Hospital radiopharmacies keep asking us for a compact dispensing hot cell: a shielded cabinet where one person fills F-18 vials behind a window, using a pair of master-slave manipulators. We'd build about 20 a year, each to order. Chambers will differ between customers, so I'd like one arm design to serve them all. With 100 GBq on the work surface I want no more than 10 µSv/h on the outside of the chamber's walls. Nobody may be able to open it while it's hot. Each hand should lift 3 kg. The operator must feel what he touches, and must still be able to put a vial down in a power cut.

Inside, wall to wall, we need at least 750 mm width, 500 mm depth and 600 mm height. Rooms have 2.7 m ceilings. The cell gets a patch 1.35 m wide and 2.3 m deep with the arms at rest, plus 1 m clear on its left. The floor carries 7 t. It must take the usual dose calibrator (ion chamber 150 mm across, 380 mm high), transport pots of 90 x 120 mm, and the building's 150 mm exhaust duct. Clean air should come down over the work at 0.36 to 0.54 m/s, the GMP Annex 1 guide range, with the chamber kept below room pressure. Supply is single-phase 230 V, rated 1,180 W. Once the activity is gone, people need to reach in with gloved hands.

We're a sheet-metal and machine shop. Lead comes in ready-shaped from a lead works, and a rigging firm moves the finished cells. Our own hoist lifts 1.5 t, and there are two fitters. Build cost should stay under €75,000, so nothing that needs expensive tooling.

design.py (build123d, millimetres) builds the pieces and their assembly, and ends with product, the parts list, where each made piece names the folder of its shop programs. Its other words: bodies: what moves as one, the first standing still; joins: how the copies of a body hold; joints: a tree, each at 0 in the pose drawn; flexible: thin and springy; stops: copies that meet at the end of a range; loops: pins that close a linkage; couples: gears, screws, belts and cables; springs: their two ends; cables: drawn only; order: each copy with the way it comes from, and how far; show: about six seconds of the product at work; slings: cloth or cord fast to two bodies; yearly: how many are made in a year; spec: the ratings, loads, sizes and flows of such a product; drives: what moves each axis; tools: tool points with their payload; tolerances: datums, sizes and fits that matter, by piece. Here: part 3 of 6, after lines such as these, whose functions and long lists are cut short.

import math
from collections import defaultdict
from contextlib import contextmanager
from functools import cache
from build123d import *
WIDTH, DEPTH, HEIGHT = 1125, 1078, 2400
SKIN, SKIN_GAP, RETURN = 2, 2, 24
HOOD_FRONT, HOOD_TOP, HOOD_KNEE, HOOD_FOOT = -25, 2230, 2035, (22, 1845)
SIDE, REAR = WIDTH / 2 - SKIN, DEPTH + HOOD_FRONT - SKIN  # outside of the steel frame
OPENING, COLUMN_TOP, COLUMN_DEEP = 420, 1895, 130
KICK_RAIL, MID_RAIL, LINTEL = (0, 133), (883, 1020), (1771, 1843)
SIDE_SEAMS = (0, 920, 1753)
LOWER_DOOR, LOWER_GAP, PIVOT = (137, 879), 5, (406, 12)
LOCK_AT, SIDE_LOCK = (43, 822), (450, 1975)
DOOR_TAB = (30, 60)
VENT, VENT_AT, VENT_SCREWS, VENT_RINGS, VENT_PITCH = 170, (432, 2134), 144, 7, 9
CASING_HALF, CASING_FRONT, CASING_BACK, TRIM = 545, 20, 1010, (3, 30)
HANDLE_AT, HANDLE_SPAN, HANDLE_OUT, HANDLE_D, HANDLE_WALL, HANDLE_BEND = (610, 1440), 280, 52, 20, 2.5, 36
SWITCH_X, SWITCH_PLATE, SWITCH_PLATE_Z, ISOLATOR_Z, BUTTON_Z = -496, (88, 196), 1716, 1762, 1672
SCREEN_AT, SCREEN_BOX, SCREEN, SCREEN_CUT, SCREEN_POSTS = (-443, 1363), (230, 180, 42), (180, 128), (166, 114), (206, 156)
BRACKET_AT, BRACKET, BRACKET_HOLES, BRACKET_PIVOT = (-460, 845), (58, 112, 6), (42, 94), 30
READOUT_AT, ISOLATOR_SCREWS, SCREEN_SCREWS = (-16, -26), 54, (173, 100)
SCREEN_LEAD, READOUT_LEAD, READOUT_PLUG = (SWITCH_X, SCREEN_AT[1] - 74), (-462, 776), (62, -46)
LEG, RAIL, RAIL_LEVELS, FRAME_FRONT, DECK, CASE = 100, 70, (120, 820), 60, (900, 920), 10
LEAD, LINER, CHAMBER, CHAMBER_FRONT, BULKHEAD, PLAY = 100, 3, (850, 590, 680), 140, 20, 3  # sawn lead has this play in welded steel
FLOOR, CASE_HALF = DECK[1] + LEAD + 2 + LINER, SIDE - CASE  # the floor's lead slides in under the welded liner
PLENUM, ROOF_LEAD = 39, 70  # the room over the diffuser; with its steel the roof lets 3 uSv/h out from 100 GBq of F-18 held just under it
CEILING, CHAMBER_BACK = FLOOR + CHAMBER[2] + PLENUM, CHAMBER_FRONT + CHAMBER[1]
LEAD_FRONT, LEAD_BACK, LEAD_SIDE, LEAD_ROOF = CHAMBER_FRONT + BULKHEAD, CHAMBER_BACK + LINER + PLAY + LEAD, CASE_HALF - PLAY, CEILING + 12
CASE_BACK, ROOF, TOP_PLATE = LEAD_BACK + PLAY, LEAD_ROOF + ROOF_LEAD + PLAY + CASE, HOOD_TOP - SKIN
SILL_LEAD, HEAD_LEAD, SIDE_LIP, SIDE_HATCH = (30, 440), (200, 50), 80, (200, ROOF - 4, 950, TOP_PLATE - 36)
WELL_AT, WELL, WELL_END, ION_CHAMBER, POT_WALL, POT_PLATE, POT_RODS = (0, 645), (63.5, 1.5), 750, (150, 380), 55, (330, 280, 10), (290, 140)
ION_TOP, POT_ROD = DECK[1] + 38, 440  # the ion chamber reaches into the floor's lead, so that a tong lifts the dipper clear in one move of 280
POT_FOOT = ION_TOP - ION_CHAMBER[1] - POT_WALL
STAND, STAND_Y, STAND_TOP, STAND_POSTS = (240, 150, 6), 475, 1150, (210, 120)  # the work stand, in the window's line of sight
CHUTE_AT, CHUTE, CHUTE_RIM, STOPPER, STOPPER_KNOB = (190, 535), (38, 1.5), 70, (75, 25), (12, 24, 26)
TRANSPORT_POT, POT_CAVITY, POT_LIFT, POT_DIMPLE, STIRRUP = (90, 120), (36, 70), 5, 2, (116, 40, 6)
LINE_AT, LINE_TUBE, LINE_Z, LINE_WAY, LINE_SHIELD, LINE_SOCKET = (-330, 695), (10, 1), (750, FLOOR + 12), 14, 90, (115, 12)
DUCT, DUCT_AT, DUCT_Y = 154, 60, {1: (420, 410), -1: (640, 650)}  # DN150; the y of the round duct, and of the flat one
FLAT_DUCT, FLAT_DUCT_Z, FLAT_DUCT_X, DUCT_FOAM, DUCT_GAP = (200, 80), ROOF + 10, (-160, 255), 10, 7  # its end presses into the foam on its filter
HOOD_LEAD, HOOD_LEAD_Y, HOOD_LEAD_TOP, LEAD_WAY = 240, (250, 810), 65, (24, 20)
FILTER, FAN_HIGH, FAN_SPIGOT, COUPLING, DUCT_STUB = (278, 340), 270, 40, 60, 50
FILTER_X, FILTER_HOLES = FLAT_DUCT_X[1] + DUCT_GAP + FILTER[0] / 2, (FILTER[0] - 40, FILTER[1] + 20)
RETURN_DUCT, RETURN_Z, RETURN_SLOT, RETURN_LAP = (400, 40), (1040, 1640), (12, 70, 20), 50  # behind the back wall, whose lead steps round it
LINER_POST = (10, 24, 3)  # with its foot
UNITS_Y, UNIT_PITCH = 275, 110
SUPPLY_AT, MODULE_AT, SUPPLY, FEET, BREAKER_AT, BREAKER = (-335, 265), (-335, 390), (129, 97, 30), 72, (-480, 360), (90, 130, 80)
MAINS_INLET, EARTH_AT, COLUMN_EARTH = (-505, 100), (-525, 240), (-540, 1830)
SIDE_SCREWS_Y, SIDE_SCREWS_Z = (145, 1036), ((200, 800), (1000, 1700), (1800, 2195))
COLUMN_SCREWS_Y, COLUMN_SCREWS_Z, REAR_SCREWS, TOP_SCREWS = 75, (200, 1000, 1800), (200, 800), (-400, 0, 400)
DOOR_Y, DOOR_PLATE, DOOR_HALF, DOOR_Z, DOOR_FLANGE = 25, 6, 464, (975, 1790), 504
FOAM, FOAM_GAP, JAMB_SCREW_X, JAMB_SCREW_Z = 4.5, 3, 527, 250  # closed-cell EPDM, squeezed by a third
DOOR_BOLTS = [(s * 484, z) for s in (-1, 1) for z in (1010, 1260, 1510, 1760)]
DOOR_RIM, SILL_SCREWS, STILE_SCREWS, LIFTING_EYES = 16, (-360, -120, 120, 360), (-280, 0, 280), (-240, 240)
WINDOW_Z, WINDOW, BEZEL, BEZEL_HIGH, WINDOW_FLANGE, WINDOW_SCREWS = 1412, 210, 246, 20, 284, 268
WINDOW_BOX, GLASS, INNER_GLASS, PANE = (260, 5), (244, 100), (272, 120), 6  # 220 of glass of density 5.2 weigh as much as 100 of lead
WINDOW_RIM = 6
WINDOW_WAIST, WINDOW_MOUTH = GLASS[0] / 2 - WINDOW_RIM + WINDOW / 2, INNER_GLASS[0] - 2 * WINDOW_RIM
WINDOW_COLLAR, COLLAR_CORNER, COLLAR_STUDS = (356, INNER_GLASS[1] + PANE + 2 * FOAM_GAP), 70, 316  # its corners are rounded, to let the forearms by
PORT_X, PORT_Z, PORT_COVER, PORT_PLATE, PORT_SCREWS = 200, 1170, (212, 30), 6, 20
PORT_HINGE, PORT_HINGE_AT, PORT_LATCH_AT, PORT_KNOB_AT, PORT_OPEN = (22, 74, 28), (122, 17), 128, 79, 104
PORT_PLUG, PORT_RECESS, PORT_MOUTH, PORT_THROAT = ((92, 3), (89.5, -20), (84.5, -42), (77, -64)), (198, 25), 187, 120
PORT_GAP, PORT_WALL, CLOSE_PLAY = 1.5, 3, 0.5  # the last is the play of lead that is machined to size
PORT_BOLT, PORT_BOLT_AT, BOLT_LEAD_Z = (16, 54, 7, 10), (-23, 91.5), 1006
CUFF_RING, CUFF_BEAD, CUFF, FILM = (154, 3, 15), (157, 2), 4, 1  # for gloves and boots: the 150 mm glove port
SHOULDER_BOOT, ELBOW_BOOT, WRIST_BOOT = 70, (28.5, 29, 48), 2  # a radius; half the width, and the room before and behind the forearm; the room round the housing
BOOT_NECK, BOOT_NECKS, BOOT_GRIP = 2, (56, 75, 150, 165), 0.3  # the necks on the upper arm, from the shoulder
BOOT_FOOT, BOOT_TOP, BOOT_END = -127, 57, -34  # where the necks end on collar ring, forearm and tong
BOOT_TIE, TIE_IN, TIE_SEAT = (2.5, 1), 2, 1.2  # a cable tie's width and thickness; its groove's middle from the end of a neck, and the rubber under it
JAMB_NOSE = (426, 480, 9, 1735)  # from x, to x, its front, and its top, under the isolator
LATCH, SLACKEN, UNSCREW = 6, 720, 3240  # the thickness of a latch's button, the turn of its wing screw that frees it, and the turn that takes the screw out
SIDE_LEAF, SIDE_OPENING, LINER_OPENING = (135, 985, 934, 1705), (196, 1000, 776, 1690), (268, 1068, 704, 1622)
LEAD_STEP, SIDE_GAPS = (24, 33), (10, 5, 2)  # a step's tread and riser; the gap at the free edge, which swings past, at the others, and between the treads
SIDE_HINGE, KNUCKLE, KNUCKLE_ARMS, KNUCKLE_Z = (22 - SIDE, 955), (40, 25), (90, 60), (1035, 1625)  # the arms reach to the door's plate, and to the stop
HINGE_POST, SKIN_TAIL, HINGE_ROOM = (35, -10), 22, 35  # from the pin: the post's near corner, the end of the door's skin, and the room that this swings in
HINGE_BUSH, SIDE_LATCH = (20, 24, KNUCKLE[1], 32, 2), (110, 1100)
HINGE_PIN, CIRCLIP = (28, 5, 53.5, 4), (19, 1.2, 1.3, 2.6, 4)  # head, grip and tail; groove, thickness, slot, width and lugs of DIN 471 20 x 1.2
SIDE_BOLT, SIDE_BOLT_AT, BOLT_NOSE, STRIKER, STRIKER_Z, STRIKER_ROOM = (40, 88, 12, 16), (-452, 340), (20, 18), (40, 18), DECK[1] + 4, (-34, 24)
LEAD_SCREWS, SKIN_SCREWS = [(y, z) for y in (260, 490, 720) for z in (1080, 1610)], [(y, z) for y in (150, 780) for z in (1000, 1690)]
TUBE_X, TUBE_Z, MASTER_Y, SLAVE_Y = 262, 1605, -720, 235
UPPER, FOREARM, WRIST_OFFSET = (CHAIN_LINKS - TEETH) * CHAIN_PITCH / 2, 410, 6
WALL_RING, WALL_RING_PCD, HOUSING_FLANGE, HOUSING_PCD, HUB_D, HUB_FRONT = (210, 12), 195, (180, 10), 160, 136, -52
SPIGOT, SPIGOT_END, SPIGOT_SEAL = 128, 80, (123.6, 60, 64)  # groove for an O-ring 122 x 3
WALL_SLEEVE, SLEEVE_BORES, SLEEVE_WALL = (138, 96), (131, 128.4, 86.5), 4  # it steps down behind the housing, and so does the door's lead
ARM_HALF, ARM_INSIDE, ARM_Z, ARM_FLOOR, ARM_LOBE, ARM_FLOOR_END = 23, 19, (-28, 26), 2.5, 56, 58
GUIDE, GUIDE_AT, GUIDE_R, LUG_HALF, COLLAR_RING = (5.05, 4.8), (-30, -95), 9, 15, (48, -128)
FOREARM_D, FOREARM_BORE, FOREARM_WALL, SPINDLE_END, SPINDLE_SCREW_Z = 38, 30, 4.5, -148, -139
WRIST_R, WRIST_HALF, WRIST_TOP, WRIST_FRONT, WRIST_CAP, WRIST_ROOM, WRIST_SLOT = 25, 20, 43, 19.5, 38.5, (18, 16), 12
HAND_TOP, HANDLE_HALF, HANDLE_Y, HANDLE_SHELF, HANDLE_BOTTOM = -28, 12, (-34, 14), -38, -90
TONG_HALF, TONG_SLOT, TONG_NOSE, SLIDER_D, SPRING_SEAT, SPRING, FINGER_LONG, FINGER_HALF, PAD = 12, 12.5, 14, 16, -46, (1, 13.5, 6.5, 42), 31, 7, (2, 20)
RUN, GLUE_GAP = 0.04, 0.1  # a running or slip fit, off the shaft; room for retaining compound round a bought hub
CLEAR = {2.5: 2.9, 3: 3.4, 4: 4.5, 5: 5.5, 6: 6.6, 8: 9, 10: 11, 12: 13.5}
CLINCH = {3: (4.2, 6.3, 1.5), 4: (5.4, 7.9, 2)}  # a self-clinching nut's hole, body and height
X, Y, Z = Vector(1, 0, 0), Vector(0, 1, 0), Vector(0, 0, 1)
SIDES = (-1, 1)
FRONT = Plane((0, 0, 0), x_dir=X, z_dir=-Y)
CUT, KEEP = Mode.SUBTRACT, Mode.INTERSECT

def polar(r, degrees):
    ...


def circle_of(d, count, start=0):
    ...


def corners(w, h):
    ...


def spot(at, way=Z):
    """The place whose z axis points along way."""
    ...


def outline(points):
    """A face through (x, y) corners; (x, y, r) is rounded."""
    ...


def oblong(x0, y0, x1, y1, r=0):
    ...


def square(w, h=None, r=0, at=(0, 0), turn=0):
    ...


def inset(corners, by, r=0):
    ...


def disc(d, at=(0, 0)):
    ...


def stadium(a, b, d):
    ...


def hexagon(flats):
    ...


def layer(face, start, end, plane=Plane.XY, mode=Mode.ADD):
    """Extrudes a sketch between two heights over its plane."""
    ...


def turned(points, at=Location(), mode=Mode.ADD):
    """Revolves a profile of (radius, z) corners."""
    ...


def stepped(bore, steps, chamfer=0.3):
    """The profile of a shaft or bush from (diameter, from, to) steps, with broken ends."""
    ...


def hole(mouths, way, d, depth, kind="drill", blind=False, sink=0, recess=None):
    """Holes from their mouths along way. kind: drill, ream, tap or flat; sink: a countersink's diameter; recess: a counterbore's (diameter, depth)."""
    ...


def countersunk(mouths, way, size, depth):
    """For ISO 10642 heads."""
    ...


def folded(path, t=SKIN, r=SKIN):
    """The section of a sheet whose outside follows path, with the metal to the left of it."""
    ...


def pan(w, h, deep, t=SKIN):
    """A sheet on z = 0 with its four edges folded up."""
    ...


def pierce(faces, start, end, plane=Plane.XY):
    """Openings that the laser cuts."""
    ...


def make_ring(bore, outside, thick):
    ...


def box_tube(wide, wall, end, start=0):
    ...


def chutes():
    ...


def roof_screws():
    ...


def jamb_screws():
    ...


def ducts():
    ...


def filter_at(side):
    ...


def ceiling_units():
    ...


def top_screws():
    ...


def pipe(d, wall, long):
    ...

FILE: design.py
@cache
def make_work_stand():
    """Vials stand on it in sight; it is clear, so that the well is seen through it."""
    with BuildPart() as part:
        layer(square(*STAND[:2], 8), -STAND[2], 0)
        pierce([disc(CLEAR[5] + 1, at) for at in corners(*STAND_POSTS)], -STAND[2], 0)
    return part.part


@cache
def make_stand_post():
    high = STAND_TOP - STAND[2] - FLOOR
    with BuildPart() as part:
        turned(stepped(0, [(16, 0, high)], 0.5))
        hole([(0, 0, high)], -Z, 5, 10, "tap", True)
    return part.part


@cache
def make_liner_post():
    """Its foot is welded to the ceiling, which stays whole."""
    (d, foot, thick), high = LINER_POST, PLENUM - SKIN
    with BuildPart() as part:
        turned(stepped(0, [(foot, 0, thick), (d, thick, high)], 0.5))
        hole([(0, 0, high)], -Z, 4, 10, "tap", True)
    return part.part


def slab(x, y0, y1, high, sockets=()):
    """Steel sockets are cast into its top, for lifting eyes."""
    layer(oblong(-x, y0, x, y1), 0, high)
    if sockets:
        hole([(u, v, high) for u, v in sockets], -Z, 16, 30, "flat", True)


def corner_sockets(x):
    return [(s * x, y) for s in SIDES for y in (LEAD_FRONT + 50, LEAD_BACK - 50)]


def striker_room(x):
    """The notch that the side door's striker swings into, in a slab whose origin lies at that x."""
    (bolt, y), (front, back) = SIDE_BOLT_AT, STRIKER_ROOM
    layer(oblong(-SIDE - x, y + front, bolt + STRIKER[1] + 5 - x, y + back), 0, STRIKER_Z - DECK[1] + CASE + 4, mode=CUT)


@cache
def make_floor_lead():
    with BuildPart() as part:
        slab(LEAD_SIDE - LEAD, LEAD_FRONT, LEAD_BACK, LEAD, corner_sockets(400))
        pierce([disc(WELL[0] + 4.5, WELL_AT), disc(LINE_WAY, LINE_AT)] + [disc(CHUTE[0] + 4.5, at) for at in chutes()], 0, LEAD)
        pierce([disc(ION_CHAMBER[0] + 6, WELL_AT)], 0, ION_TOP + 2 - DECK[1])
        striker_room(0)
    return part.part


def side_slab(side):
    """Its lip reaches in to the liner, and shades the steel rim of the front door."""
    high = LEAD_ROOF - DECK[1]
    slab(LEAD / 2, LEAD_FRONT, LEAD_BACK, high, [(0, LEAD_FRONT + 50), (0, LEAD_BACK - 50)])
    lip = LEAD_SIDE - LEAD / 2 - CHAMBER[0] / 2 - LINER - PLAY
    layer(square(lip, SIDE_LIP, at=(-side * lip / 2, LEAD_FRONT + SIDE_LIP / 2)), FLOOR - DECK[1], high)


@cache
def make_side_lead():
    with BuildPart() as part:
        side_slab(1)
    return part.part


@cache
def make_door_frame_lead():
    """The left wall, with a stepped opening for the side door."""
    tread, riser = LEAD_STEP
    with BuildPart() as part:
        side_slab(-1)
        striker_room(LEAD / 2 - LEAD_SIDE)
        for k in range(3):
            layer(Pos(0, -DECK[1]) * inset(SIDE_OPENING, k * tread, 10), -LEAD / 2, LEAD / 2 if k == 2 else (k + 1) * riser - LEAD / 2, Plane.YZ, CUT)
    return part.part


@cache
def make_back_lead():
    """It keeps its thickness round the return duct."""
    half, deep, top, front = RETURN_DUCT[0] / 2 + 2 * PLAY, RETURN_DUCT[1], RETURN_Z[1] + SKIN + 2 * PLAY - DECK[1] - LEAD, LEAD_BACK - LEAD
    with BuildPart() as part:
        slab(LEAD_SIDE - LEAD, front, LEAD_BACK, LEAD_ROOF - DECK[1] - LEAD, corner_sockets(300)[1::2])
        slab(half + RETURN_LAP, LEAD_BACK, LEAD_BACK + deep, top + RETURN_LAP)
        layer(oblong(-half, front, half, front + deep), 0, top, mode=CUT)
    return part.part


@cache
def make_roof_lead():
    with BuildPart() as part:
        slab(LEAD_SIDE, LEAD_FRONT, LEAD_BACK, ROOF_LEAD, corner_sockets(LEAD_SIDE - LEAD / 2))
        pierce([disc(DUCT + 2 * PLAY, at) for at in ducts()] + [disc(12, at) for at in ceiling_units()], 0, ROOF_LEAD)
    return part.part


@cache
def make_hood_lead():
    """Covers every hole in the roof's lead. It has a tunnel for each flat duct, and one for the leads of lamp, camera and sensors."""
    (wide, high), (start, _), (way, low) = FLAT_DUCT, FLAT_DUCT_X, LEAD_WAY
    tunnel = FLAT_DUCT_Z - ROOF + high + PLAY
    with BuildPart() as part:
        slab(HOOD_LEAD, *HOOD_LEAD_Y, tunnel + HOOD_LEAD_TOP, [(s * 200, y) for s in SIDES for y in (HOOD_LEAD_Y[0] + 30, HOOD_LEAD_Y[1] - 30)])
        for s in SIDES:
            layer(Pos(0, DUCT_Y[s][1]) * Rot(0, 0, 90 - 90 * s) * oblong(start - PLAY, -wide / 2 - PLAY, HOOD_LEAD, wide / 2 + PLAY), 0, tunnel, mode=CUT)
        layer(oblong(-HOOD_LEAD, UNITS_Y - way / 2, ceiling_units()[-1][0] + way / 2, UNITS_Y + way / 2), 0, low, mode=CUT)
    return part.part


@cache
def make_jamb_lead():
    """Covers the gap between the door's lead and the side's. Its nose hooks round the door's edge, and overlaps the steel stile from the front."""
    inner, outer, front, top = JAMB_NOSE
    side, heel, rebate = CASE_HALF - 2, DOOR_FLANGE + PLAY, CHAMBER_FRONT - 23
    with BuildPart() as part:
        layer(outline([(DOOR_HALF + 2, FRAME_FRONT), (side, FRAME_FRONT), (side, CHAMBER_FRONT - 8), (side - 8, CHAMBER_FRONT), (heel, CHAMBER_FRONT), (heel, rebate), (DOOR_HALF + 2, rebate)]), DECK[1], ROOF)
        layer(outline([(inner, front), (outer, front), (outer, FRAME_FRONT), (DOOR_HALF + 2, FRAME_FRONT), (DOOR_HALF + 2, DOOR_Y - 2), (inner, DOOR_Y - 2)]), DECK[1], top)
        hole([(x, FRAME_FRONT, z) for x, z in jamb_screws() if x > 0], Y, 10, CHAMBER_FRONT - FRAME_FRONT)
    return part.part


def make_left_jamb_lead():
    return make_jamb_lead().mirror(Plane.YZ)


@cache
def make_sill_lead():
    """The door stands on it; its tongue goes through the bulkhead to the floor's lead."""
    (front, tongue), high = SILL_LEAD, DOOR_Z[0] - DECK[1]
    with BuildPart() as part:
        slab(DOOR_HALF, front, CHAMBER_FRONT - 1, high)
        slab(tongue, front, LEAD_FRONT, high)
    return part.part


@cache
def make_head_lead():
    """Bridges the gap between the door's lead and the roof's. It lies on the jambs, and over the heads of the roof's screws."""
    back, high = HEAD_LEAD
    with BuildPart() as part:
        slab(LEAD_SIDE, FRAME_FRONT, back, high)
        layer(oblong(-DOOR_HALF, SILL_LEAD[0], DOOR_HALF, DOOR_Y + DOOR_PLATE + LEAD - PLAY), DOOR_Z[1] + PLAY - ROOF, 0)
        hole([(x, y, 0) for x, y in roof_screws()[::2]], Z, 14, 8, "flat", True)
    return part.part


@cache
def make_well_tube():
    """The dose calibrator's well; it hangs from the chamber's floor into the ion chamber."""
    return pipe(*WELL, FLOOR + LINER - WELL_END)


@cache
def make_well_collar():
    """It is bedded in sealant on the chamber's floor, and keeps spills out of the well."""
    with BuildPart() as part:
        layer(disc(WELL[0] + 20) - disc(WELL[0] + 0.2), 0, LINER)
    return part.part


@cache
def make_well_bottom():
    with BuildPart() as part:
        layer(disc(WELL[0]), -LINER, 0)
    return part.part


@cache
def make_dipper():
    """The tong lowers a vial into the well in its cup."""
    with BuildPart() as part:
        turned([(0, 0), (28, 0), (28, 30), (25, 30), (25, 4), (0, 4)])
        layer(disc(8, (0, 23)), 4, FLOOR - WELL_END + 50)
    return part.part


@cache
def make_ion_chamber():
    d, high = ION_CHAMBER
    with BuildPart() as part:
        turned(stepped(0, [(d, 0, high)], 2))
        hole([(0, 0, high)], -Z, WELL[0] + 4.5, ION_TOP - WELL_END + LINER + 4, "flat", True)
    return part.part


@cache
def make_well_pot():
    bore, high = ION_CHAMBER[0] / 2 + 2, DECK[0] - POT_FOOT
    with BuildPart() as part:
        turned([(0, 0), (bore + POT_WALL, 0), (bore + POT_WALL, high), (bore, high), (bore, POT_WALL), (0, POT_WALL)])
        layer(oblong(-bore - POT_WALL, -4, 0, 4), high - 12, high, mode=CUT)  # for the signal lead
    return part.part


@cache
def make_pot_plate():
    with BuildPart() as part:
        layer(square(*POT_PLATE[:2], 20), -POT_PLATE[2], 0)
        pierce([disc(CLEAR[12], at) for at in corners(*POT_RODS)], -POT_PLATE[2], 0)
    return part.part


def make_chute_tube():
    """A vial drops through it, on to the foam in the pot that is docked under the deck."""
    return pipe(*CHUTE, FLOOR + LINER - DECK[0] + FOAM_GAP - 0.5)


def make_chute_collar():
    return make_ring(CHUTE[0] + 0.1, CHUTE_RIM, LINER)


def make_chute_gasket():
    return make_ring(CHUTE[0] - 0.4, CHUTE_RIM, FOAM)


@cache
def make_chute_stopper():
    """It shuts and shields the chute while the pot is changed. A tong lifts it by the neck under its knob."""
    (deep, head), (neck, knob, high), r = STOPPER, STOPPER_KNOB, CHUTE[0] / 2 - CHUTE[1] - CLOSE_PLAY
    with BuildPart() as part:
        turned([(0, -deep), (r - 4, -deep), (r, 4 - deep), (r, 0), (CHUTE_RIM / 2, 0), (CHUTE_RIM / 2, head, 3), (neck / 2, head), (neck / 2, head + high - 6), (knob / 2, head + high - 6), (knob / 2, head + high, 2), (0, head + high)])
    return part.part


@cache
def make_transport_pot():
    """Without its lid. The tip of the stirrup's screw centres it; z = 0 is its mouth."""
    (d, high), (bore, deep) = TRANSPORT_POT, POT_CAVITY
    with BuildPart() as part:
        turned([(0, -deep), (bore / 2, -deep), (bore / 2, -2), (bore / 2 + 2, 0), (d / 2, 0, 2), (d / 2, -high, 2), (5.5, -high), (4.5, POT_DIMPLE - high), (0, POT_DIMPLE - high)])
    return part.part

def stirrup_deep():
    return FOAM_GAP + TRANSPORT_POT[1] + POT_LIFT + STIRRUP[2]


@cache
def make_pot_stirrup():
    """The pot slides in on it, and a wing screw lifts it against the chute's gasket."""
    (wide, long, thick), deep = STIRRUP, stirrup_deep()
    with BuildPart() as part:
        layer(folded([(-wide / 2, 0), (-wide / 2, -deep), (wide / 2, -deep), (wide / 2, 0)], thick, thick), -long / 2, long / 2, FRONT)
        hole([(0, 0, -deep)], Z, 8, thick, "tap")
    return part.part


def make_line_tube():
    """The capillaries come up through it, from the site's trench."""
    return pipe(*LINE_TUBE, LINE_Z[1] - LINE_Z[0])


@cache
def make_line_gland():
    with BuildPart() as part:
        layer(hexagon(17), -12, 0)
        turned(stepped(0, [(14, 0, 10)], 1))
        hole([(0, 0, -12)], Z, LINE_TUBE[0], 12, "flat", True)
    return part.part


def make_line_shield():
    return make_ring(LINE_WAY, LINE_SHIELD, DECK[0] - PLAY)


def make_line_socket():
    """Under the deck; it keeps the shield upright, and lets the feet be levelled."""
    return make_ring(LINE_SHIELD + CLOSE_PLAY, *LINE_SOCKET)


def filter_box(high):
    """Its flat mouth looks along -x."""
    layer(square(FILTER[0], FILTER_HOLES[1] + 20, 8), 0, 4)
    layer(square(*FILTER, 10), 4, high)
    pierce([disc(CLEAR[6], at) for at in corners(*FILTER_HOLES)], 0, 4)
    layer(square(FLAT_DUCT[0] - 20, FLAT_DUCT[1] - 20, 4, (0, FLAT_DUCT_Z - ROOF + FLAT_DUCT[1] / 2)), -FILTER[0] / 2, 20 - FILTER[0] / 2, Plane.YZ, CUT)


@cache
def make_inlet_filter():
    """Its own fan drives the air through filter, duct and diffuser, so that the chamber stays only 50 to 100 Pa under the room."""
    with BuildPart() as part:
        filter_box(FAN_HIGH)
        layer(square(240, r=20), FAN_HIGH - 20, FAN_HIGH, mode=CUT)
    return part.part


@cache
def make_exhaust_unit():
    with BuildPart() as part:
        filter_box(FAN_HIGH)
        layer(disc(DUCT) - disc(DUCT - 4), FAN_HIGH, FAN_HIGH + FAN_SPIGOT)
        layer(disc(DUCT - 4), FAN_HIGH - 20, FAN_HIGH, mode=CUT)
    return part.part


@cache
def make_power_supply():
    with BuildPart() as part:
        layer(square(2 * FEET + 14, 30, 3), 0, 2)
        layer(square(*SUPPLY[:2], 2), 0, SUPPLY[2])
        pierce([disc(CLEAR[4], (s * FEET, 0)) for s in SIDES], 0, 2)
    return part.part


@cache
def make_breaker_box():
    with BuildPart() as part:
        layer(square(30, 2 * FEET + 14, 3), 0, 2)
        layer(square(*BREAKER[:2], 4), 0, BREAKER[2])
        layer(square(12, 34, 1), BREAKER[2], BREAKER[2] + 10)
        pierce([disc(CLEAR[4], (0, s * FEET)) for s in SIDES], 0, 2)
    return part.part


@cache
def make_ceiling_unit(d, high):
    """The lamp, the camera or a sensor. It screws in from the chamber, into a nut welded to the liner, and seals on an O-ring 26 x 2."""
    with BuildPart() as part:
        turned([(0, -high), (d / 2, -high, 5), (d / 2, 0), (15.3, 0), (15.3, -1.6), (12.7, -1.6), (12.7, 0), (10, 0), (10, 10), (0, 10)])
    return part.part


@cache
def make_bolt_case(d, long, bolt, stroke, nose=None):
    """A solenoid bolt's case, with contacts for door shut and bolt home. Its mouth is at z = 0; nose: the diameter and length of a thread there."""
    mouth = [(nose[0] / 2, 0), (nose[0] / 2, -nose[1]), (d / 2, -nose[1])] if nose else [(d / 2, 0)]
    r, core, top = (bolt + 2 * RUN) / 2, bolt / 2 + 2, -2 * bolt
    with BuildPart() as part:
        turned([(r, 0), *mouth, (d / 2, -long), (0, -long), (0, top - bolt - stroke), (core, top - bolt - stroke), (core, top), (r, top)])
    return part.part


@cache
def make_bolt(d, long, bolt, stroke):
    """Its spring throws it; the coil draws it back."""
    r, core, top = bolt / 2, bolt / 2 + 1.8, -2 * bolt
    with BuildPart() as part:
        turned([(0, stroke), (r - 1, stroke), (r, stroke - 1), (r, top), (core, top), (core, top - bolt), (0, top - bolt)])
    return part.part


# ================================================================ side door; x is the cabinet's y, y is up, z points into the cell
@cache
def make_side_door_plate():
    (y0, z0, y1, z1), apron = SIDE_LEAF, SIDE_BOLT_AT[1] - STRIKER[0] / 2 - 5
    with BuildPart() as part:
        layer(outline([(y0, z0, 6), (apron, z0, 4), (apron, STRIKER_Z, 4), (y1, STRIKER_Z, 6), (y1, z1, 6), (y0, z1, 6)]), 0, CASE)
        countersunk([(y, z, 0) for y, z in LEAD_SCREWS], Z, 12, CASE)
        hole([(y, z, 0) for y, z in SKIN_SCREWS], Z, 4, CASE, "tap")
    return part.part


@cache
def make_door_striker():
    """About the bolt that locks the door, in the cabinet's directions."""
    (wide, tip), root = STRIKER, -CASE_HALF - SIDE_BOLT_AT[0]
    with BuildPart() as part:
        layer(outline([(root, -wide / 2), (tip, -wide / 2, 8), (tip, wide / 2, 8), (root, wide / 2)]), 0, CASE)
        pierce([disc(SIDE_BOLT[2] + 3)], 0, CASE)
    return part.part


def side_door_deep():
    return CASE_HALF - CHAMBER[0] / 2 - 2 * LINER - FOAM_GAP


@cache
def make_side_door_lead():
    """Three steps, so that no gap runs straight through."""
    (y0, z0, y1, z1), (tread, riser), (free, edge, between) = SIDE_OPENING, LEAD_STEP, SIDE_GAPS
    with BuildPart() as part:
        for k in range(3):
            layer(inset((y0 + free, z0 + edge, y1 - edge, z1 - edge), k * tread, 8), 0, side_door_deep() if k == 2 else PLAY + (k + 1) * riser - between)
        hole([(y, z, 0) for y, z in LEAD_SCREWS], Z, 12, 24, "flat", True)
    return part.part


@cache
def make_side_door_face():
    with BuildPart() as part:
        layer(inset(LINER_OPENING, -12, 8), 0, LINER)
    return part.part


@cache
def make_side_door_gasket():
    with BuildPart() as part:
        layer(inset(LINER_OPENING, -10, 20) - inset(LINER_OPENING, -4, 14), 0, FOAM)
    return part.part


def knuckle(bore, arm):
    """About the hinge's pin, in the cabinet's directions."""
    d, thick = KNUCKLE
    with BuildPart() as part:
        layer(disc(d) + outline(arm), 0, thick)
        hole([(0, 0, thick)], -Z, bore, thick, "ream")
    return part.part


@cache
def make_fixed_knuckle():
    """It is welded to two faces of the post."""
    x, y = HINGE_POST
    return knuckle(HINGE_BUSH[0], [polar(KNUCKLE[0] / 2, 230), (x, y - 50), (x, y), (x + 60, y), (x + 60, y + 10, 4), polar(KNUCKLE[0] / 2, 78)])


@cache
def make_door_knuckle():
    """Its tail meets the post when the door stands at a right angle."""
    face, (long, tail), half = -CASE_HALF - SIDE_HINGE[0], KNUCKLE_ARMS, -HINGE_POST[1]
    return knuckle(HINGE_BUSH[1], [(face, 0), (face, -long), (face + 10, -long, 4), polar(KNUCKLE[0] / 2, -15), (half, 0), (half, tail, 3), (-half, tail, 3), (-half, 0)])


@cache
def make_hinge_pin():
    """It goes in from above and hangs on its head; a circlip keeps it from climbing, and retaining compound from turning in the fixed knuckle."""
    (head, high, grip, tail), (groove, _, slot, *_), d = HINGE_PIN, CIRCLIP, HINGE_BUSH[0] - RUN / 2
    with BuildPart() as part:
        turned(stepped(0, [(d, -grip - slot - tail, -grip - slot), (groove, -grip - slot, -grip), (d, -grip, 0), (head, 0, high)], 1))
    return part.part


def knuckle_levels():
    """The undersides of the two fixed knuckles, and of the door's two between them."""
    (low, high), thick, flange = KNUCKLE_Z, KNUCKLE[1], HINGE_BUSH[4]
    return (low - thick, high + 1), (low + flange, high - flange - thick)


def side_skin(y0, y1, screws):
    with BuildPart() as part:
        layer(oblong(y0, SIDE_SEAMS[1] + SKIN_GAP, y1, SIDE_SEAMS[2] - SKIN_GAP, 2), 0, SKIN)
        pierce([disc(CLEAR[4] + 0.5, at) for at in screws], 0, SKIN)
    return part.part


@cache
def make_side_door_skin():
    """It hides the hinges: its tail swings in behind the fixed strip."""
    return side_skin(COLUMN_DEEP + SKIN_GAP, SIDE_HINGE[1] + SKIN_TAIL, SKIN_SCREWS)


@cache
def make_hinge_strip():
    return side_skin(SIDE_HINGE[1] + SKIN_TAIL + 2 * SKIN_GAP, REAR + SKIN, [(SIDE_SCREWS_Y[1], z) for z in SIDE_SCREWS_Z[1]])


# ================================================================ shield door; x across, y up, z toward the operator
def window_middle(opening):
    """The height of the middle of an opening whose upper edges lie in line with the window's."""
    return WINDOW_Z - (opening - WINDOW) / math.sqrt(2)


def window(side, r=0, z=WINDOW_Z):
    return square(side, r=r, at=(0, z), turn=45)


def window_screws():
    half = WINDOW_SCREWS / 2
    return [tuple(Vector(u, v).rotate(Axis.Z, 45))[:2] for u in (-half, 0, half) for v in (-half, 0, half) if u or v]


def door_bores(tube, port):
    return [disc(d, (s * x, z)) for s in SIDES for d, x, z in ((tube, TUBE_X, TUBE_Z), (port, PORT_X, PORT_Z))]


def collar_studs():
    return [(x, window_middle(WINDOW_MOUTH) + z) for x, z in circle_of(COLLAR_STUDS, 4, 45)]


@cache
def make_door_front():
    with BuildPart() as part:
        layer(oblong(-DOOR_HALF, DOOR_Z[0], DOOR_HALF, DOOR_Z[1]), 0, DOOR_PLATE)
        pierce([window(WINDOW_BOX[0] - 2 * WINDOW_BOX[1], WINDOW_BOX[1]), *door_bores(SLEEVE_BORES[0], PORT_MOUTH), *(disc(16, (s * PORT_X, BOLT_LEAD_Z)) for s in SIDES)], 0, DOOR_PLATE)
        hole([(s * (PORT_X - PORT_LATCH_AT), PORT_Z + t * PORT_SCREWS, DOOR_PLATE) for s in SIDES for t in SIDES], -Z, 5, DOOR_PLATE, "tap")
        hole([(s * TUBE_X + x, TUBE_Z + z, DOOR_PLATE) for s in SIDES for x, z in circle_of(WALL_RING_PCD, 6, 30)], -Z, 5, DOOR_PLATE, "tap")
        hole([(x, WINDOW_Z + z, DOOR_PLATE) for x, z in window_screws()], -Z, 4, DOOR_PLATE, "tap")
    return part.part


def door_flange(thick, bolt, wider=0):
    layer(oblong(-DOOR_FLANGE - wider, DOOR_Z[0] + 1, DOOR_FLANGE + wider, DOOR_Z[1] + 10, 10), 0, thick)
    pierce([disc(bolt, at) for at in DOOR_BOLTS], 0, thick)


def rim_screws():
    middle, half = sum(DOOR_Z) / 2, (DOOR_Z[1] - DOOR_Z[0] - DOOR_RIM) / 2
    return [(x, middle + s * half) for s in SIDES for x in SILL_SCREWS] + [(s * (DOOR_HALF - DOOR_RIM / 2), middle + z) for s in SIDES for z in STILE_SCREWS]


@cache
def make_door_back():
    with BuildPart() as part:
        door_flange(DOOR_PLATE, CLEAR[12] + 0.5)
        studs = [disc(10.2, at) for at in collar_studs()]  # plug-welded from the lead's side
        pierce([window(WINDOW_WAIST, 4, window_middle(WINDOW_WAIST)), *door_bores(SLEEVE_BORES[2] + 1.5, PORT_THROAT), *studs], 0, DOOR_PLATE)
        countersunk([(x, z, 0) for x, z in rim_screws()], Z, 6, DOOR_PLATE)
    return part.part


@cache
def make_door_gasket():
    with BuildPart() as part:
        door_flange(FOAM, 38, 2.5)  # clear of the washers that set its gap
        pierce([oblong(-CHAMBER[0] / 2, FLOOR, CHAMBER[0] / 2, CEILING, 3)], 0, FOAM)
    return part.part


def rim_bar(long, screws, eyes=()):
    with BuildPart() as part:
        layer(square(long, LEAD), 0, DOOR_RIM)
        hole([(x, LEAD / 2, DOOR_RIM / 2) for x in screws], -Y, 6, 12, "tap", True)
        for x in eyes:
            hole([(x, 0, DOOR_RIM)], -Z, 16, DOOR_RIM, "tap")
    return part.part


@cache
def make_door_sill():
    """The upper one's two threads take the eyes that the door is lifted by."""
    return rim_bar(2 * DOOR_HALF, SILL_SCREWS, LIFTING_EYES)


@cache
def make_door_stile():
    return rim_bar(DOOR_Z[1] - DOOR_Z[0] - 2 * DOOR_RIM, STILE_SCREWS)


def sleeve_outside(off=0):
    """The wall sleeve's steps; z is the cabinet's y."""
    front, step = DOOR_Y + DOOR_PLATE, SPIGOT_END + 1 + SLEEVE_WALL + off
    return [(d / 2 + off, y) for d, ends in zip(WALL_SLEEVE, ((front, step), (step, front + LEAD))) for y in ends]


@cache
def make_wall_sleeve():
    """Bored for the spigot's O-ring, with a lead-in; z is the cabinet's y."""
    (mouth, seat, rear), outside = (d / 2 for d in SLEEVE_BORES), sleeve_outside()
    front, back = outside[0][1], outside[-1][1]
    with BuildPart() as part:
        turned([(mouth, front), *outside, (rear, back), (rear, SPIGOT_END + 1), (seat, SPIGOT_END + 1), (seat, front + 5)])
    return part.part


def port_way(off):
    """The outline that lies so far from the plug, through the door's lead; z is the height over the port's plate."""
    (r0, z0), (r1, z1), *_, (end, step) = PORT_PLUG
    front, throat = -PORT_PLATE - DOOR_PLATE, PORT_THROAT / 2 - PORT_GAP
    line = [(round(r0 + (r1 - r0) * (front - z0) / (z1 - z0), 1), front), *PORT_PLUG[1:-1], (end, step - off), (throat, step - off), (throat, front - LEAD)]
    return [(r + off, z) for r, z in line]


@cache
def make_port_sleeve():
    with BuildPart() as part:
        turned(port_way(PORT_GAP) + port_way(PORT_GAP + PORT_WALL)[::-1])
        hole([(0, -port_way(PORT_GAP + PORT_WALL)[0][0], PORT_BOLT_AT[0])], Y, PORT_BOLT[0] + GLUE_GAP, 10)
    return part.part


@cache
def make_window_box():
    with BuildPart() as part:
        box_tube(*WINDOW_BOX, LEAD)
    return part.part


@cache
def make_door_lead():
    """It stands on the lower sill. Its edges and its openings for window and ports are machined, and under each port it has a pocket for the bolt and its lead."""
    half, front, (d, long, *_), (depth, r) = DOOR_HALF - DOOR_RIM - 2 * CLOSE_PLAY, DOOR_Y + DOOR_PLATE, PORT_BOLT, PORT_BOLT_AT
    face = LEAD + PORT_PLATE + DOOR_PLATE
    ways = ((TUBE_X, TUBE_Z, [(r, front + LEAD - y) for r, y in sleeve_outside(PLAY / 2)]), (PORT_X, PORT_Z, [(r, z + face) for r, z in port_way(PORT_GAP + PORT_WALL + CLOSE_PLAY)]))
    with BuildPart() as part:
        layer(oblong(-half, DOOR_Z[0] + DOOR_RIM, half, DOOR_Z[1] - DOOR_RIM - PLAY), 1, LEAD)
        pierce([window(WINDOW_BOX[0] + 2 * CLOSE_PLAY, 10)], 0, LEAD)
        for s in SIDES:
            for x, z, way in ways:
                turned([(0, LEAD), *way, (0, 0)], Pos(s * x, z), CUT)
            layer(oblong(s * PORT_X - d / 2 - CLOSE_PLAY, PORT_Z - r - long, s * PORT_X + d / 2 + CLOSE_PLAY, PORT_Z - r + 10), face + depth - d / 2 - CLOSE_PLAY, LEAD, mode=CUT)
            layer(stadium((s * PORT_X, BOLT_LEAD_Z), (s * PORT_X, PORT_Z - r - long), d + 3), face + depth - 3, LEAD, mode=CUT)
    return part.part


@cache
def make_lead_glass(side=GLASS[0], thick=GLASS[1]):
    with BuildPart() as part:
        layer(square(side, r=5), 0, thick)
    return part.part


@cache
def make_glass_bed():
    """The inner block lies between four of these"""
    with BuildPart() as part:
        layer(square(240, 110, 3), 0, PLAY)
    return part.part


@cache
def make_glass_packing():
    """Four soft strips bed the outer block, and shut the gap round it, which the collar doesn't cover"""
    with BuildPart() as part:
        layer(square(GLASS[0] - 6, GLASS[1] - 6), 0, PLAY)
    return part.part


@cache
def make_window_gasket(opening=WINDOW_WAIST):
    """One on each face of each block"""
    with BuildPart() as part:
        layer(square(opening + 2 * WINDOW_RIM, r=5) - square(opening, r=4), 0, FOAM)
    return part.part


def make_pane_gasket():
    return make_window_gasket(WINDOW_MOUTH)


def collar_frame(opening, thick):
    with BuildPart() as part:
        layer(square(WINDOW_COLLAR[0], r=COLLAR_CORNER), 0, thick)
        pierce([square(opening, r=4)] + [disc(CLEAR[10] + 1, at) for at in circle_of(COLLAR_STUDS, 4)], 0, thick)
    return part.part


@cache
def make_window_collar():
    """Holds the inner block"""
    return collar_frame(INNER_GLASS[0] + 2 * PLAY, WINDOW_COLLAR[1])


@cache
def make_window_retainer():
    return collar_frame(WINDOW_MOUTH, LINER)


@cache
def make_cover_pane():
    """Keeps the tongs off the soft glass"""
    with BuildPart() as part:
        layer(square(INNER_GLASS[0] + 2 * PLAY - 0.6, r=5), 0, PANE)
    return part.part


@cache
def make_window_flange():
    with BuildPart() as part:
        layer(square(WINDOW_FLANGE, r=6, turn=45), 0, 6)
        pierce([square(WINDOW, r=4, turn=45)] + [disc(CLEAR[4] + 0.5, at) for at in window_screws()], 0, 6)
    return part.part


@cache
def make_window_bezel():
    with BuildPart() as part:
        layer(square(BEZEL, r=3, turn=45) - square(WINDOW, r=4, turn=45), 0, BEZEL_HIGH)
    return part.part


@cache
def make_port_plate():
    """The hinge lies toward +x, the latch toward -x."""
    r, tab = PORT_COVER[0] / 2 + 2, PORT_HINGE_AT[0] + PORT_HINGE[0] / 2 + 6
    touch = math.degrees(math.acos(r / (PORT_LATCH_AT + 30)))
    with BuildPart() as part:
        layer(disc(2 * r), 0, PORT_PLATE)
        layer(outline([(0, 0), polar(r, 180 - touch), (-PORT_LATCH_AT - 30, 0, 20), polar(r, 180 + touch)]), 0, PORT_PLATE)
        layer(oblong(0, -PORT_HINGE[1] / 2 - 6, tab, PORT_HINGE[1] / 2 + 6, 4), 0, PORT_PLATE)
        pierce([disc(PORT_MOUTH)] + [disc(CLEAR[5], (-PORT_LATCH_AT, s * PORT_SCREWS)) for s in SIDES], 0, PORT_PLATE)
    return part.part


@cache
def make_port_hinge():
    wide, tall, high = PORT_HINGE
    with BuildPart() as part:
        layer(square(wide, tall), 0, high)
        layer(square(40, 40), 6, high, mode=CUT)
        hole([(0, tall / 2, PORT_HINGE_AT[1])], -Y, 8, tall, "ream")
        hole([(0, s * (tall + 40) / 4, high) for s in SIDES], -Z, 5, high - PORT_HINGE_AT[1] - 3.1, "tap")
    return part.part


@cache
def make_port_tongue():
    """About the hinge's pin; its square corner is the stop."""
    with BuildPart() as part:
        layer(outline([(9, -9, 9), (9, 9), (-20, 9), (-20, -9)]), -19.8, 19.8, FRONT)
        layer(disc(PORT_COVER[0], (-PORT_HINGE_AT[0], 0)), -10, 10, mode=CUT)
        hole([(0, 19.8, 0)], -Y, 8.05, 39.6, "ream")
    return part.part


@cache
def make_port_cover():
    """A cup round the head of its plug."""
    (d, thick), (recess, floor) = PORT_COVER, PORT_RECESS
    with BuildPart() as part:
        turned([(0, floor), (recess / 2, floor), (recess / 2, FOAM_GAP), (d / 2 - 1.5, FOAM_GAP), (d / 2, FOAM_GAP + 1.5), (d / 2, thick - 1.5), (d / 2 - 1.5, thick), (0, thick)])
        countersunk([(-PORT_KNOB_AT, 0, floor)], Z, 6, thick - floor)
    return part.part


@cache
def make_port_gasket():
    return pipe(PORT_COVER[0] - 3, 5, FOAM)


@cache
def make_port_plug():
    """Bonded into the cover, it swings out with it. A steel socket in its underside takes the bolt"""
    r, floor = PORT_RECESS[0] / 2 - 2 * GLUE_GAP, PORT_RECESS[1]
    with BuildPart() as part:
        turned([(0, floor), (r - 1, floor), (r, floor - 1), (r, FOAM_GAP), *PORT_PLUG, (0, PORT_PLUG[-1][1])])
        hole([(0, -PORT_BOLT_AT[1], PORT_BOLT_AT[0])], Y, PORT_BOLT[2] + 3, PORT_BOLT[3] + 1, "flat", True)
    return part.part


@cache
def make_cuff_ring():
    """On the door's back, round each port and each wall tube. Its bead keeps the clamped cuff from sliding off"""
    (d, wall, long), (bead, wide) = CUFF_RING, CUFF_BEAD
    with BuildPart() as part:
        turned(stepped(d - 2 * wall, [(d, 0, long - wide), (bead, long - wide, long)], 0.6))
    return part.part


def cuff():
    """The thick end of a glove or boot, stretched over its ring."""
    (d, _, long), (bead, wide) = CUFF_RING, CUFF_BEAD
    r, over, neck = d / 2 - 0.5, bead / 2 + 0.5, long - wide - 0.1
    return [(r, 0.2), (d / 2 + CUFF, 0.2), (d / 2 + CUFF, neck), (d / 2 + CUFF + 1, neck), (d / 2 + CUFF + 1, long + 2), (over, long + 2), (over, neck), (r, neck)]


@cache
def make_glove():
    r, top = CUFF_BEAD[0] / 2 + 1, CUFF_RING[2] + 1
    folds = [(r, top), (r - 8, top), (r - 11, 3), (r - 14, top), (r - 17, 3), (r - 20, top), (0, top)]
    hand = square(70, 56, 14, (0, 22)) + [stadium((x, 0), (1.1 * x, abs(x) / 2 - 48), 15) for x in (-26, -9, 9, 26)] + stadium((28, 24), (46, 4), 16)
    with BuildPart() as part:
        turned(cuff())
        turned(folds + [(r, z + 2 * FILM) for r, z in folds[::-1]])
        layer(hand, top, top + 6)
    return part.part


# Four silicone boots and the forearm's tube shut each slave in from the door to the tong: they keep the chamber's air from its chain and ropes, and their dust from the vials.
def arm_section(off):
    return oblong(-ARM_HALF - off, ARM_Z[0] - off, ARM_HALF + off, ARM_Z[1] + off, max(off, 0))


def tong_section(off):
    return square(2 * (TONG_HALF + off), r=max(off, 0))


def round_section(d):
    return lambda off: disc(d + 2 * off)


@cache
def make_boot_tie(section):
    wide, thick = BOOT_TIE
    with BuildPart() as part:
        layer(section(TIE_SEAT - BOOT_GRIP + thick) - section(TIE_SEAT - BOOT_GRIP), -wide / 2, wide / 2)
    return part.part


def boot_neck(frame, section, start, end, tie=None):
    """It is stretched over the link whose section lies in the frame's x and y, and has a groove for its tie."""
    layer(section(BOOT_NECK), start, end, Plane(frame))
    if tie is not None:
        layer(section(BOOT_NECK + 0.5) - section(TIE_SEAT), tie - BOOT_TIE[0] / 2 - 0.05, tie + BOOT_TIE[0] / 2 + 0.05, Plane(frame), CUT)
    layer(section(-BOOT_GRIP), start - 8, end + 8, Plane(frame), CUT)


@cache
def make_shoulder_boot(side):
    """About the shoulder, in the cabinet's directions."""
    arm, door = Arm(side, "slave"), DOOR_Y + LEAD + 2 * DOOR_PLATE - SLAVE_Y
    r, inner, wide, foot = SHOULDER_BOOT, SHOULDER_BOOT - FILM, CUFF_RING[0] / 2 + CUFF, door + CUFF_RING[2] + 2
    with BuildPart() as part:
        turned([(0, r), (r, r, r), (r, 0), (wide, foot), (wide - FILM, foot), (inner, 0), (inner, inner, inner), (0, inner)], spot((0, 0, 0), Y))
        turned(cuff(), spot((0, door, 0), Y))
        boot_neck(arm.shoulder.inverse() * arm.upper * FRONT.location, arm_section, -BOOT_NECKS[1], -BOOT_NECKS[0], TIE_IN - BOOT_NECKS[1])
    return part.part


@cache
def make_arm_boot():
    with BuildPart() as part:
        boot_neck(FRONT.location, arm_section, -BOOT_NECKS[2], -BOOT_NECKS[1])
    return part.part


@cache
def make_elbow_boot(side):
    """In the forearm's frame; it ends on the collar ring, under that ring's screws."""
    arm, (half, before, behind), foot = Arm(side, "slave"), ELBOW_BOOT, BOOT_FOOT + 3.5
    upper = arm.elbow.inverse() * arm.upper

    def hull(off):
        neck, top = BOOT_NECKS[3] - BOOT_NECK + off, ARM_Z[1] + BOOT_NECK + 0.2 - off
        ends = [(*point(upper, 0, y, z)[1:], r) for y, z, r in ((neck, ARM_Z[0] - 12 + off, 2), (neck, top, 1), (UPPER + before - off, top, before - off), (UPPER + before - off, -24, 10))]
        layer(outline([*ends, (before - off, -80, 10), (before - off, foot + off, 2), (off - behind, foot + off, 12), (off - behind, -84, 10)]), off - half, half - off, Plane.YZ, CUT if off else Mode.ADD)

    with BuildPart() as part:
        hull(0)
        hull(FILM)
        boot_neck(upper * FRONT.location, arm_section, -BOOT_NECKS[3], -BOOT_NECKS[2], -BOOT_NECKS[2] - TIE_IN)
        boot_neck(HERE, round_section(COLLAR_RING[0]), BOOT_FOOT, foot + FILM, BOOT_FOOT + TIE_IN)
    return part.part


@cache
def make_wrist_boot(side):
    """About the wrist's centre; it ends on the tong's neck, behind the jaws."""
    arm, top = Arm(side, "slave"), WRIST_TOP + WRIST_BOOT
    tong = arm.wrist.inverse() * arm.twist

    def hull(off, mode):
        r = WRIST_R + off
        layer(outline([(-r, WRIST_TOP + off, off), (r, WRIST_TOP + off, 8), (r, -r, r), (-r, -r, r)]), -WRIST_HALF - off, WRIST_HALF + off, Plane.YZ, mode)

    with BuildPart() as part:
        hull(WRIST_BOOT, Mode.ADD)
        layer(tong_section(BOOT_NECK), HAND_TOP, 0, Plane(tong))
        hull(WRIST_BOOT - FILM, CUT)
        boot_neck(tong, tong_section, BOOT_END, HAND_TOP, BOOT_END + TIE_IN)
        boot_neck(Pos(0, -WRIST_OFFSET), round_section(FOREARM_D), top - FILM, BOOT_TOP, BOOT_TOP - TIE_IN)
    return part.part


@cache
def make_port_knob():
    with BuildPart() as part:
        turned([(0, 0), (6, 0), (6, 12, 1), (11, 12, 1), (11, 24, 4), (0, 24)])
        hole([(0, 0, 0)], Z, 6, 13, "tap", True)
    return part.part


@cache
def make_latch_post():
    high = PORT_COVER[1]
    with BuildPart() as part:
        turned(stepped(0, [(24, 0, high)], 0.5))
        hole([(0, 0, high)], -Z, 8, 13, "tap", True)
    return part.part


@cache
def make_latch_button():
    """It is turned over the door's rim while slack, and drawn down by its wing screw."""
    with BuildPart() as part:
        layer(outline([(-16, -12, 10), (35, -15, 4), (35, 15, 4), (-16, 12, 10)]), 0, LATCH)
        pierce([disc(8.3)], 0, LATCH)
    return part.part


# ================================================================ cladding
def column(side):
    path = [(side * OPENING, RETURN), (side * OPENING, 0), (side * WIDTH / 2, 0), (side * WIDTH / 2, COLUMN_DEEP)]
    layer(folded(path[::side]), 0, COLUMN_TOP)
    pierce([disc(CLEAR[4] + 0.5, (COLUMN_SCREWS_Y, z)) for z in COLUMN_SCREWS_Z], side * SIDE, side * WIDTH / 2, Plane.YZ)


def switch_screws():
    return [(SWITCH_X + u, SWITCH_PLATE_Z + v) for u, v in corners(SWITCH_PLATE[0] - 12, SWITCH_PLATE[1] - 12)]


def bracket_screws():
    return [(BRACKET_AT[0] + u, BRACKET_AT[1] + v) for u, v in corners(*BRACKET_HOLES)]


def screen_posts():
    return [(SCREEN_AT[0] + u, SCREEN_AT[1] + v) for u, v in corners(*SCREEN_POSTS)]


@cache
def make_control_column():
    with BuildPart() as part:
        column(-1)
        pierce([square(62, 156, 5, (SWITCH_X, SWITCH_PLATE_Z)), disc(16, SCREEN_LEAD), disc(16, READOUT_LEAD)] + [disc(CLEAR[5], at) for at in bracket_screws()] + [disc(CLEAR[4], at) for at in screen_posts()[:2]], -SKIN, 0, FRONT)
        pierce([disc(CLEAR[8] + 1, SIDE_LATCH)], -WIDTH / 2, -SIDE, Plane.YZ)
        hole([(x, 0, z) for x, z in switch_screws()], Y, CLINCH[4][0], SKIN)
    return part.part


@cache
def make_plain_column():
    with BuildPart() as part:
        column(1)
    return part.part


@cache
def make_column_cap():
    """Shuts the column's top in front of the hood."""
    with BuildPart() as part:
        layer(square(WIDTH / 2 - OPENING - 2 * SKIN, RETURN - SKIN, 3), -SKIN, 0)
    return part.part


def rail(low, high, pivots=None):
    with BuildPart() as part:
        layer(folded([(RETURN, high - low), (0, high - low), (0, 0), (RETURN, 0)]), -OPENING, OPENING, Plane.YZ)
        if pivots is not None:
            pierce([disc(6.2, (s * PIVOT[0], PIVOT[1])) for s in SIDES], pivots, pivots + SKIN)
    return part.part


@cache
def make_kick_rail():
    return rail(*KICK_RAIL, KICK_RAIL[1] - SKIN)


@cache
def make_mid_rail():
    return rail(*MID_RAIL, 0)


@cache
def make_lintel():
    return rail(*LINTEL)


def lower_door(side):
    """z points into the cabinet, y down."""
    wide, tall = OPENING - LOWER_GAP - 1.5, LOWER_DOOR[1] - LOWER_DOOR[0]
    pan(wide, tall, RETURN)
    pierce([disc(6.2, (side * (PIVOT[0] - 1.5 - wide / 2), PIVOT[1]))], -tall / 2, tall / 2, FRONT)
    return 1.5 + wide / 2


@cache
def make_left_door():
    with BuildPart() as part:
        lower_door(-1)
    return part.part


@cache
def make_right_door():
    with BuildPart() as part:
        middle = lower_door(1)
        pierce([disc(19.4, (LOCK_AT[0] - middle, sum(LOWER_DOOR) / 2 - LOCK_AT[1]))], 0, SKIN)
    return part.part


@cache
def make_door_tab():
    """One stops both doors at the kick rail; one on the left door lies behind the locked right one."""
    with BuildPart() as part:
        layer(square(*DOOR_TAB, 4), 0, SKIN)
    return part.part


@cache
def make_door_pivot():
    gap = LOWER_DOOR[0] - KICK_RAIL[1] - 0.1
    with BuildPart() as part:
        turned(stepped(0, [(5.9, -7, 0), (12, 0, gap), (5.9, gap, gap + 7)], 0.6))
    return part.part


@cache
def make_lock_body():
    with BuildPart() as part:
        turned([(6.05, -20), (9.5, -20), (9.5, 0), (14, 0), (14, 3), (11, 6), (6.05, 6)])
    return part.part


@cache
def make_lock_wing():
    with BuildPart() as part:
        turned(stepped(0, [(12, -24.3, 6.1), (18, 6.1, 9)]))
        layer(outline([(0, -24, 4), (6, 0, 20), (0, 24, 4), (-6, 0, 20)]), 9, 22)
        layer(square(8), -26.9, -24.3)
        hole([(0, 0, -26.9)], Z, 5, 11, "tap", True)
    return part.part


@cache
def make_lock_tongue():
    with BuildPart() as part:
        layer(stadium((0, 0), (0, MID_RAIL[0] - LOCK_AT[1] + 3), 19) - square(8.1), -27, -24.3)
    return part.part


def hood_path():
    return [(CASING_FRONT - 4, HOOD_TOP), (HOOD_FRONT, HOOD_TOP), (HOOD_FRONT, HOOD_KNEE), HOOD_FOOT]


def vent_screws():
    return [(s * VENT_AT[0] + u, VENT_AT[1] + v) for s in SIDES for u, v in corners(VENT_SCREWS, VENT_SCREWS)]


@cache
def make_hood():
    y, z = HOOD_FOOT
    slope = Plane((0, y, z), x_dir=X, z_dir=(0, z - HOOD_KNEE, HOOD_FRONT - y))
    with BuildPart() as part:
        layer(folded(hood_path()), 0.3 - SIDE, SIDE - 0.3, Plane.YZ)
        pierce([disc(2 * VENT_RINGS * VENT_PITCH + 8, (s * VENT_AT[0], VENT_AT[1])) for s in SIDES], -HOOD_FRONT - SKIN, -HOOD_FRONT, FRONT)
        pierce([square(2 * (SIDE - OPENING + 1), 2 * (COLUMN_TOP - z + 3), 2, (s * SIDE, 0)) for s in SIDES], -SKIN - 1, 1, slope)
        pierce([disc(CLEAR[4] + 0.5, at) for at in top_screws()[::2]], TOP_PLATE, HOOD_TOP)
        hole([(x, HOOD_FRONT, z) for x, z in vent_screws()], Y, CLINCH[4][0], SKIN)
    return part.part


@cache
def make_vent_grille():
    with BuildPart() as part:
        layer(square(VENT, r=16), 0, SKIN)
        pierce([disc(5, at) for ring in range(VENT_RINGS + 1) for at in circle_of(2 * ring * VENT_PITCH, max(6 * ring, 1))], 0, SKIN)
        pierce([disc(CLEAR[4], at) for at in corners(VENT_SCREWS, VENT_SCREWS)], 0, SKIN)
    return part.part

def side_panel(face, level):
    layer(face, 0, SKIN)
    pierce([disc(CLEAR[4] + 0.5, (y, z)) for y in SIDE_SCREWS_Y for z in SIDE_SCREWS_Z[level]], 0, SKIN)


@cache
def make_lower_panel(level=0):
    with BuildPart() as part:
        side_panel(oblong(COLUMN_DEEP + SKIN_GAP, SIDE_SEAMS[level] + SKIN_GAP, REAR + SKIN, SIDE_SEAMS[level + 1] - SKIN_GAP, 2), level)
    return part.part


def make_middle_panel():
    return make_lower_panel(1)


@cache
def make_upper_panel():
    low, step, back = SIDE_SEAMS[2] + SKIN_GAP, COLUMN_TOP + 1, COLUMN_DEEP + SKIN_GAP
    foot = HOOD_FRONT + (HOOD_FOOT[0] - HOOD_FRONT) * (HOOD_KNEE - step) / (HOOD_KNEE - HOOD_FOOT[1])
    with BuildPart() as part:
        side_panel(outline([(back, low, 2), (REAR + SKIN, low, 2), (REAR + SKIN, HOOD_TOP, 2), (HOOD_FRONT, HOOD_TOP, 4), (HOOD_FRONT, HOOD_KNEE, 4), (foot, step, 2), (back, step, 1)]), 2)
        pierce([disc(19.4, SIDE_LOCK)], 0, SKIN)
    return part.part


@cache
def make_panel_lock():
    with BuildPart() as part:
        turned([(0, -20), (9.5, -20), (9.5, 0), (14, 0), (14, 3), (11, 6), (0, 6)])
        layer(outline([(0, -24, 4), (6, 0, 20), (0, 24, 4), (-6, 0, 20)]), 6, 20)
    return part.part


@cache
def make_rear_panel():
    with BuildPart() as part:
        layer(folded([(REAR + SKIN, SKIN_GAP), (REAR + SKIN, HOOD_TOP), (REAR - 30, HOOD_TOP)]), 0.3 - SIDE, SIDE - 0.3, Plane.YZ)
        pierce([disc(CLEAR[4] + 0.5, at) for at in top_screws()[1::2]], TOP_PLATE, HOOD_TOP)
        pierce([disc(CLEAR[4] + 0.5, (s * (SIDE - LEG / 2), z)) for s in SIDES for z in REAR_SCREWS], -REAR - SKIN, -REAR, FRONT)
    return part.part


@cache
def make_top_casing():
    """Upside down: x as in the cabinet, y toward the operator."""
    middle = (CASING_FRONT + CASING_BACK) / 2
    (x0, y0), (x1, y1), (x2, y2) = filter_at(1), filter_at(-1), MAINS_INLET
    with BuildPart() as part:
        pan(2 * CASING_HALF, CASING_BACK - CASING_FRONT, HEIGHT - TOP_PLATE)
        pierce([disc(DUCT + 4, (x1, middle - y1)), disc(20.4, (x2, middle - y2))] + [stadium((x0 - 120, middle - y0 + 20 * k), (x0 + 120, middle - y0 + 20 * k), 8) for k in range(-6, 7)], 0, SKIN)
    return part.part


@cache
def make_casing_trim():
    with BuildPart() as part:
        layer(square(2 * CASING_HALF - 8, TRIM[1]), 0, TRIM[0])
    return part.part


@cache
def make_side_handle():
    half = HANDLE_SPAN / 2
    with BuildPart() as part:
        with BuildLine(Plane.XZ) as path:
            FilletPolyline((-half, 0), (-half, HANDLE_OUT), (half, HANDLE_OUT), (half, 0), radius=HANDLE_BEND)
        sweep(Pos(-half, 0) * (disc(HANDLE_D) - disc(HANDLE_D - 2 * HANDLE_WALL)), path.line)
    return part.part


# ================================================================ controls and tray; z toward the operator, but up for the tray, its links, post and readout
@cache
def make_switch_plate():
    with BuildPart() as part:
        layer(square(*SWITCH_PLATE, 4), 0, SKIN)
        pierce([square(46.4, r=2, at=(0, ISOLATOR_Z - SWITCH_PLATE_Z)), disc(22.3, (0, BUTTON_Z - SWITCH_PLATE_Z))] + [disc(CLEAR[4], (x - SWITCH_X, z - SWITCH_PLATE_Z)) for x, z in switch_screws()], 0, SKIN)
        hole([(x, ISOLATOR_Z - SWITCH_PLATE_Z + y, SKIN) for x, y in corners(ISOLATOR_SCREWS, ISOLATOR_SCREWS)], -Z, CLINCH[3][0], SKIN)
    return part.part


@cache
def make_isolator():
    with BuildPart() as part:
        layer(square(46, r=3), -60, 0)
        layer(square(64, r=4), 0, 8)
        hole([(x, y, 8) for x, y in corners(ISOLATOR_SCREWS, ISOLATOR_SCREWS)], -Z, CLEAR[3], 8, recess=(6, 4))
    return part.part


@cache
def make_isolator_knob():
    with BuildPart() as part:
        turned([(0, 8), (28, 8), (28, 30, 2), (24, 30), (23, 16), (0, 16)])
        layer(stadium((0, -17), (0, 15), 11), 16, 36)
    return part.part


@cache
def make_lit_button():
    with BuildPart() as part:
        turned([(0, -48), (11, -48), (11, 1), (14.5, 1), (14.5, 12), (12, 12), (12, 18, 4), (0, 18)])
    return part.part


@cache
def make_button_guard():
    with BuildPart() as part:
        turned([(11.15, 0), (30, 0), (30, 20), (28, 20), (27, 1), (11.15, 1)])
    return part.part


@cache
def make_screen_box():
    with BuildPart() as part:
        pan(*SCREEN_BOX)
        pierce([disc(CLEAR[4], at) for at in corners(*SCREEN_POSTS)] + [disc(16, (SCREEN_LEAD[0] - SCREEN_AT[0], SCREEN_LEAD[1] - SCREEN_AT[1]))], 0, SKIN)
    return part.part


@cache
def make_screen_post():
    long = SCREEN_BOX[2] - SKIN
    with BuildPart() as part:
        turned(stepped(0, [(10, 0, long)]))
        hole([(0, 0, 0)], Z, 4, 9, "tap", True)
        hole([(0, 0, long)], -Z, 4, 9, "tap", True)
    return part.part


@cache
def make_screen_face():
    with BuildPart() as part:
        layer(square(*SCREEN_BOX[:2], 4), 0, SKIN)
        pierce([square(*SCREEN_CUT, 2)] + [disc(CLEAR[4], at) for at in corners(*SCREEN_POSTS)] + [disc(CLEAR[3], at) for at in corners(*SCREEN_SCREWS)], 0, SKIN)
    return part.part


@cache
def make_touch_screen():
    with BuildPart() as part:
        layer(square(SCREEN_CUT[0] - 0.4, SCREEN_CUT[1] - 0.4, 2), -28, 0)
        layer(square(*SCREEN, 4), 0, 6)
        layer(square(138, 84, at=(0, 3)), 5, 6, mode=CUT)
        hole([(x, y, 0) for x, y in corners(*SCREEN_SCREWS)], Z, 3, 5, "flat", True)
    return part.part
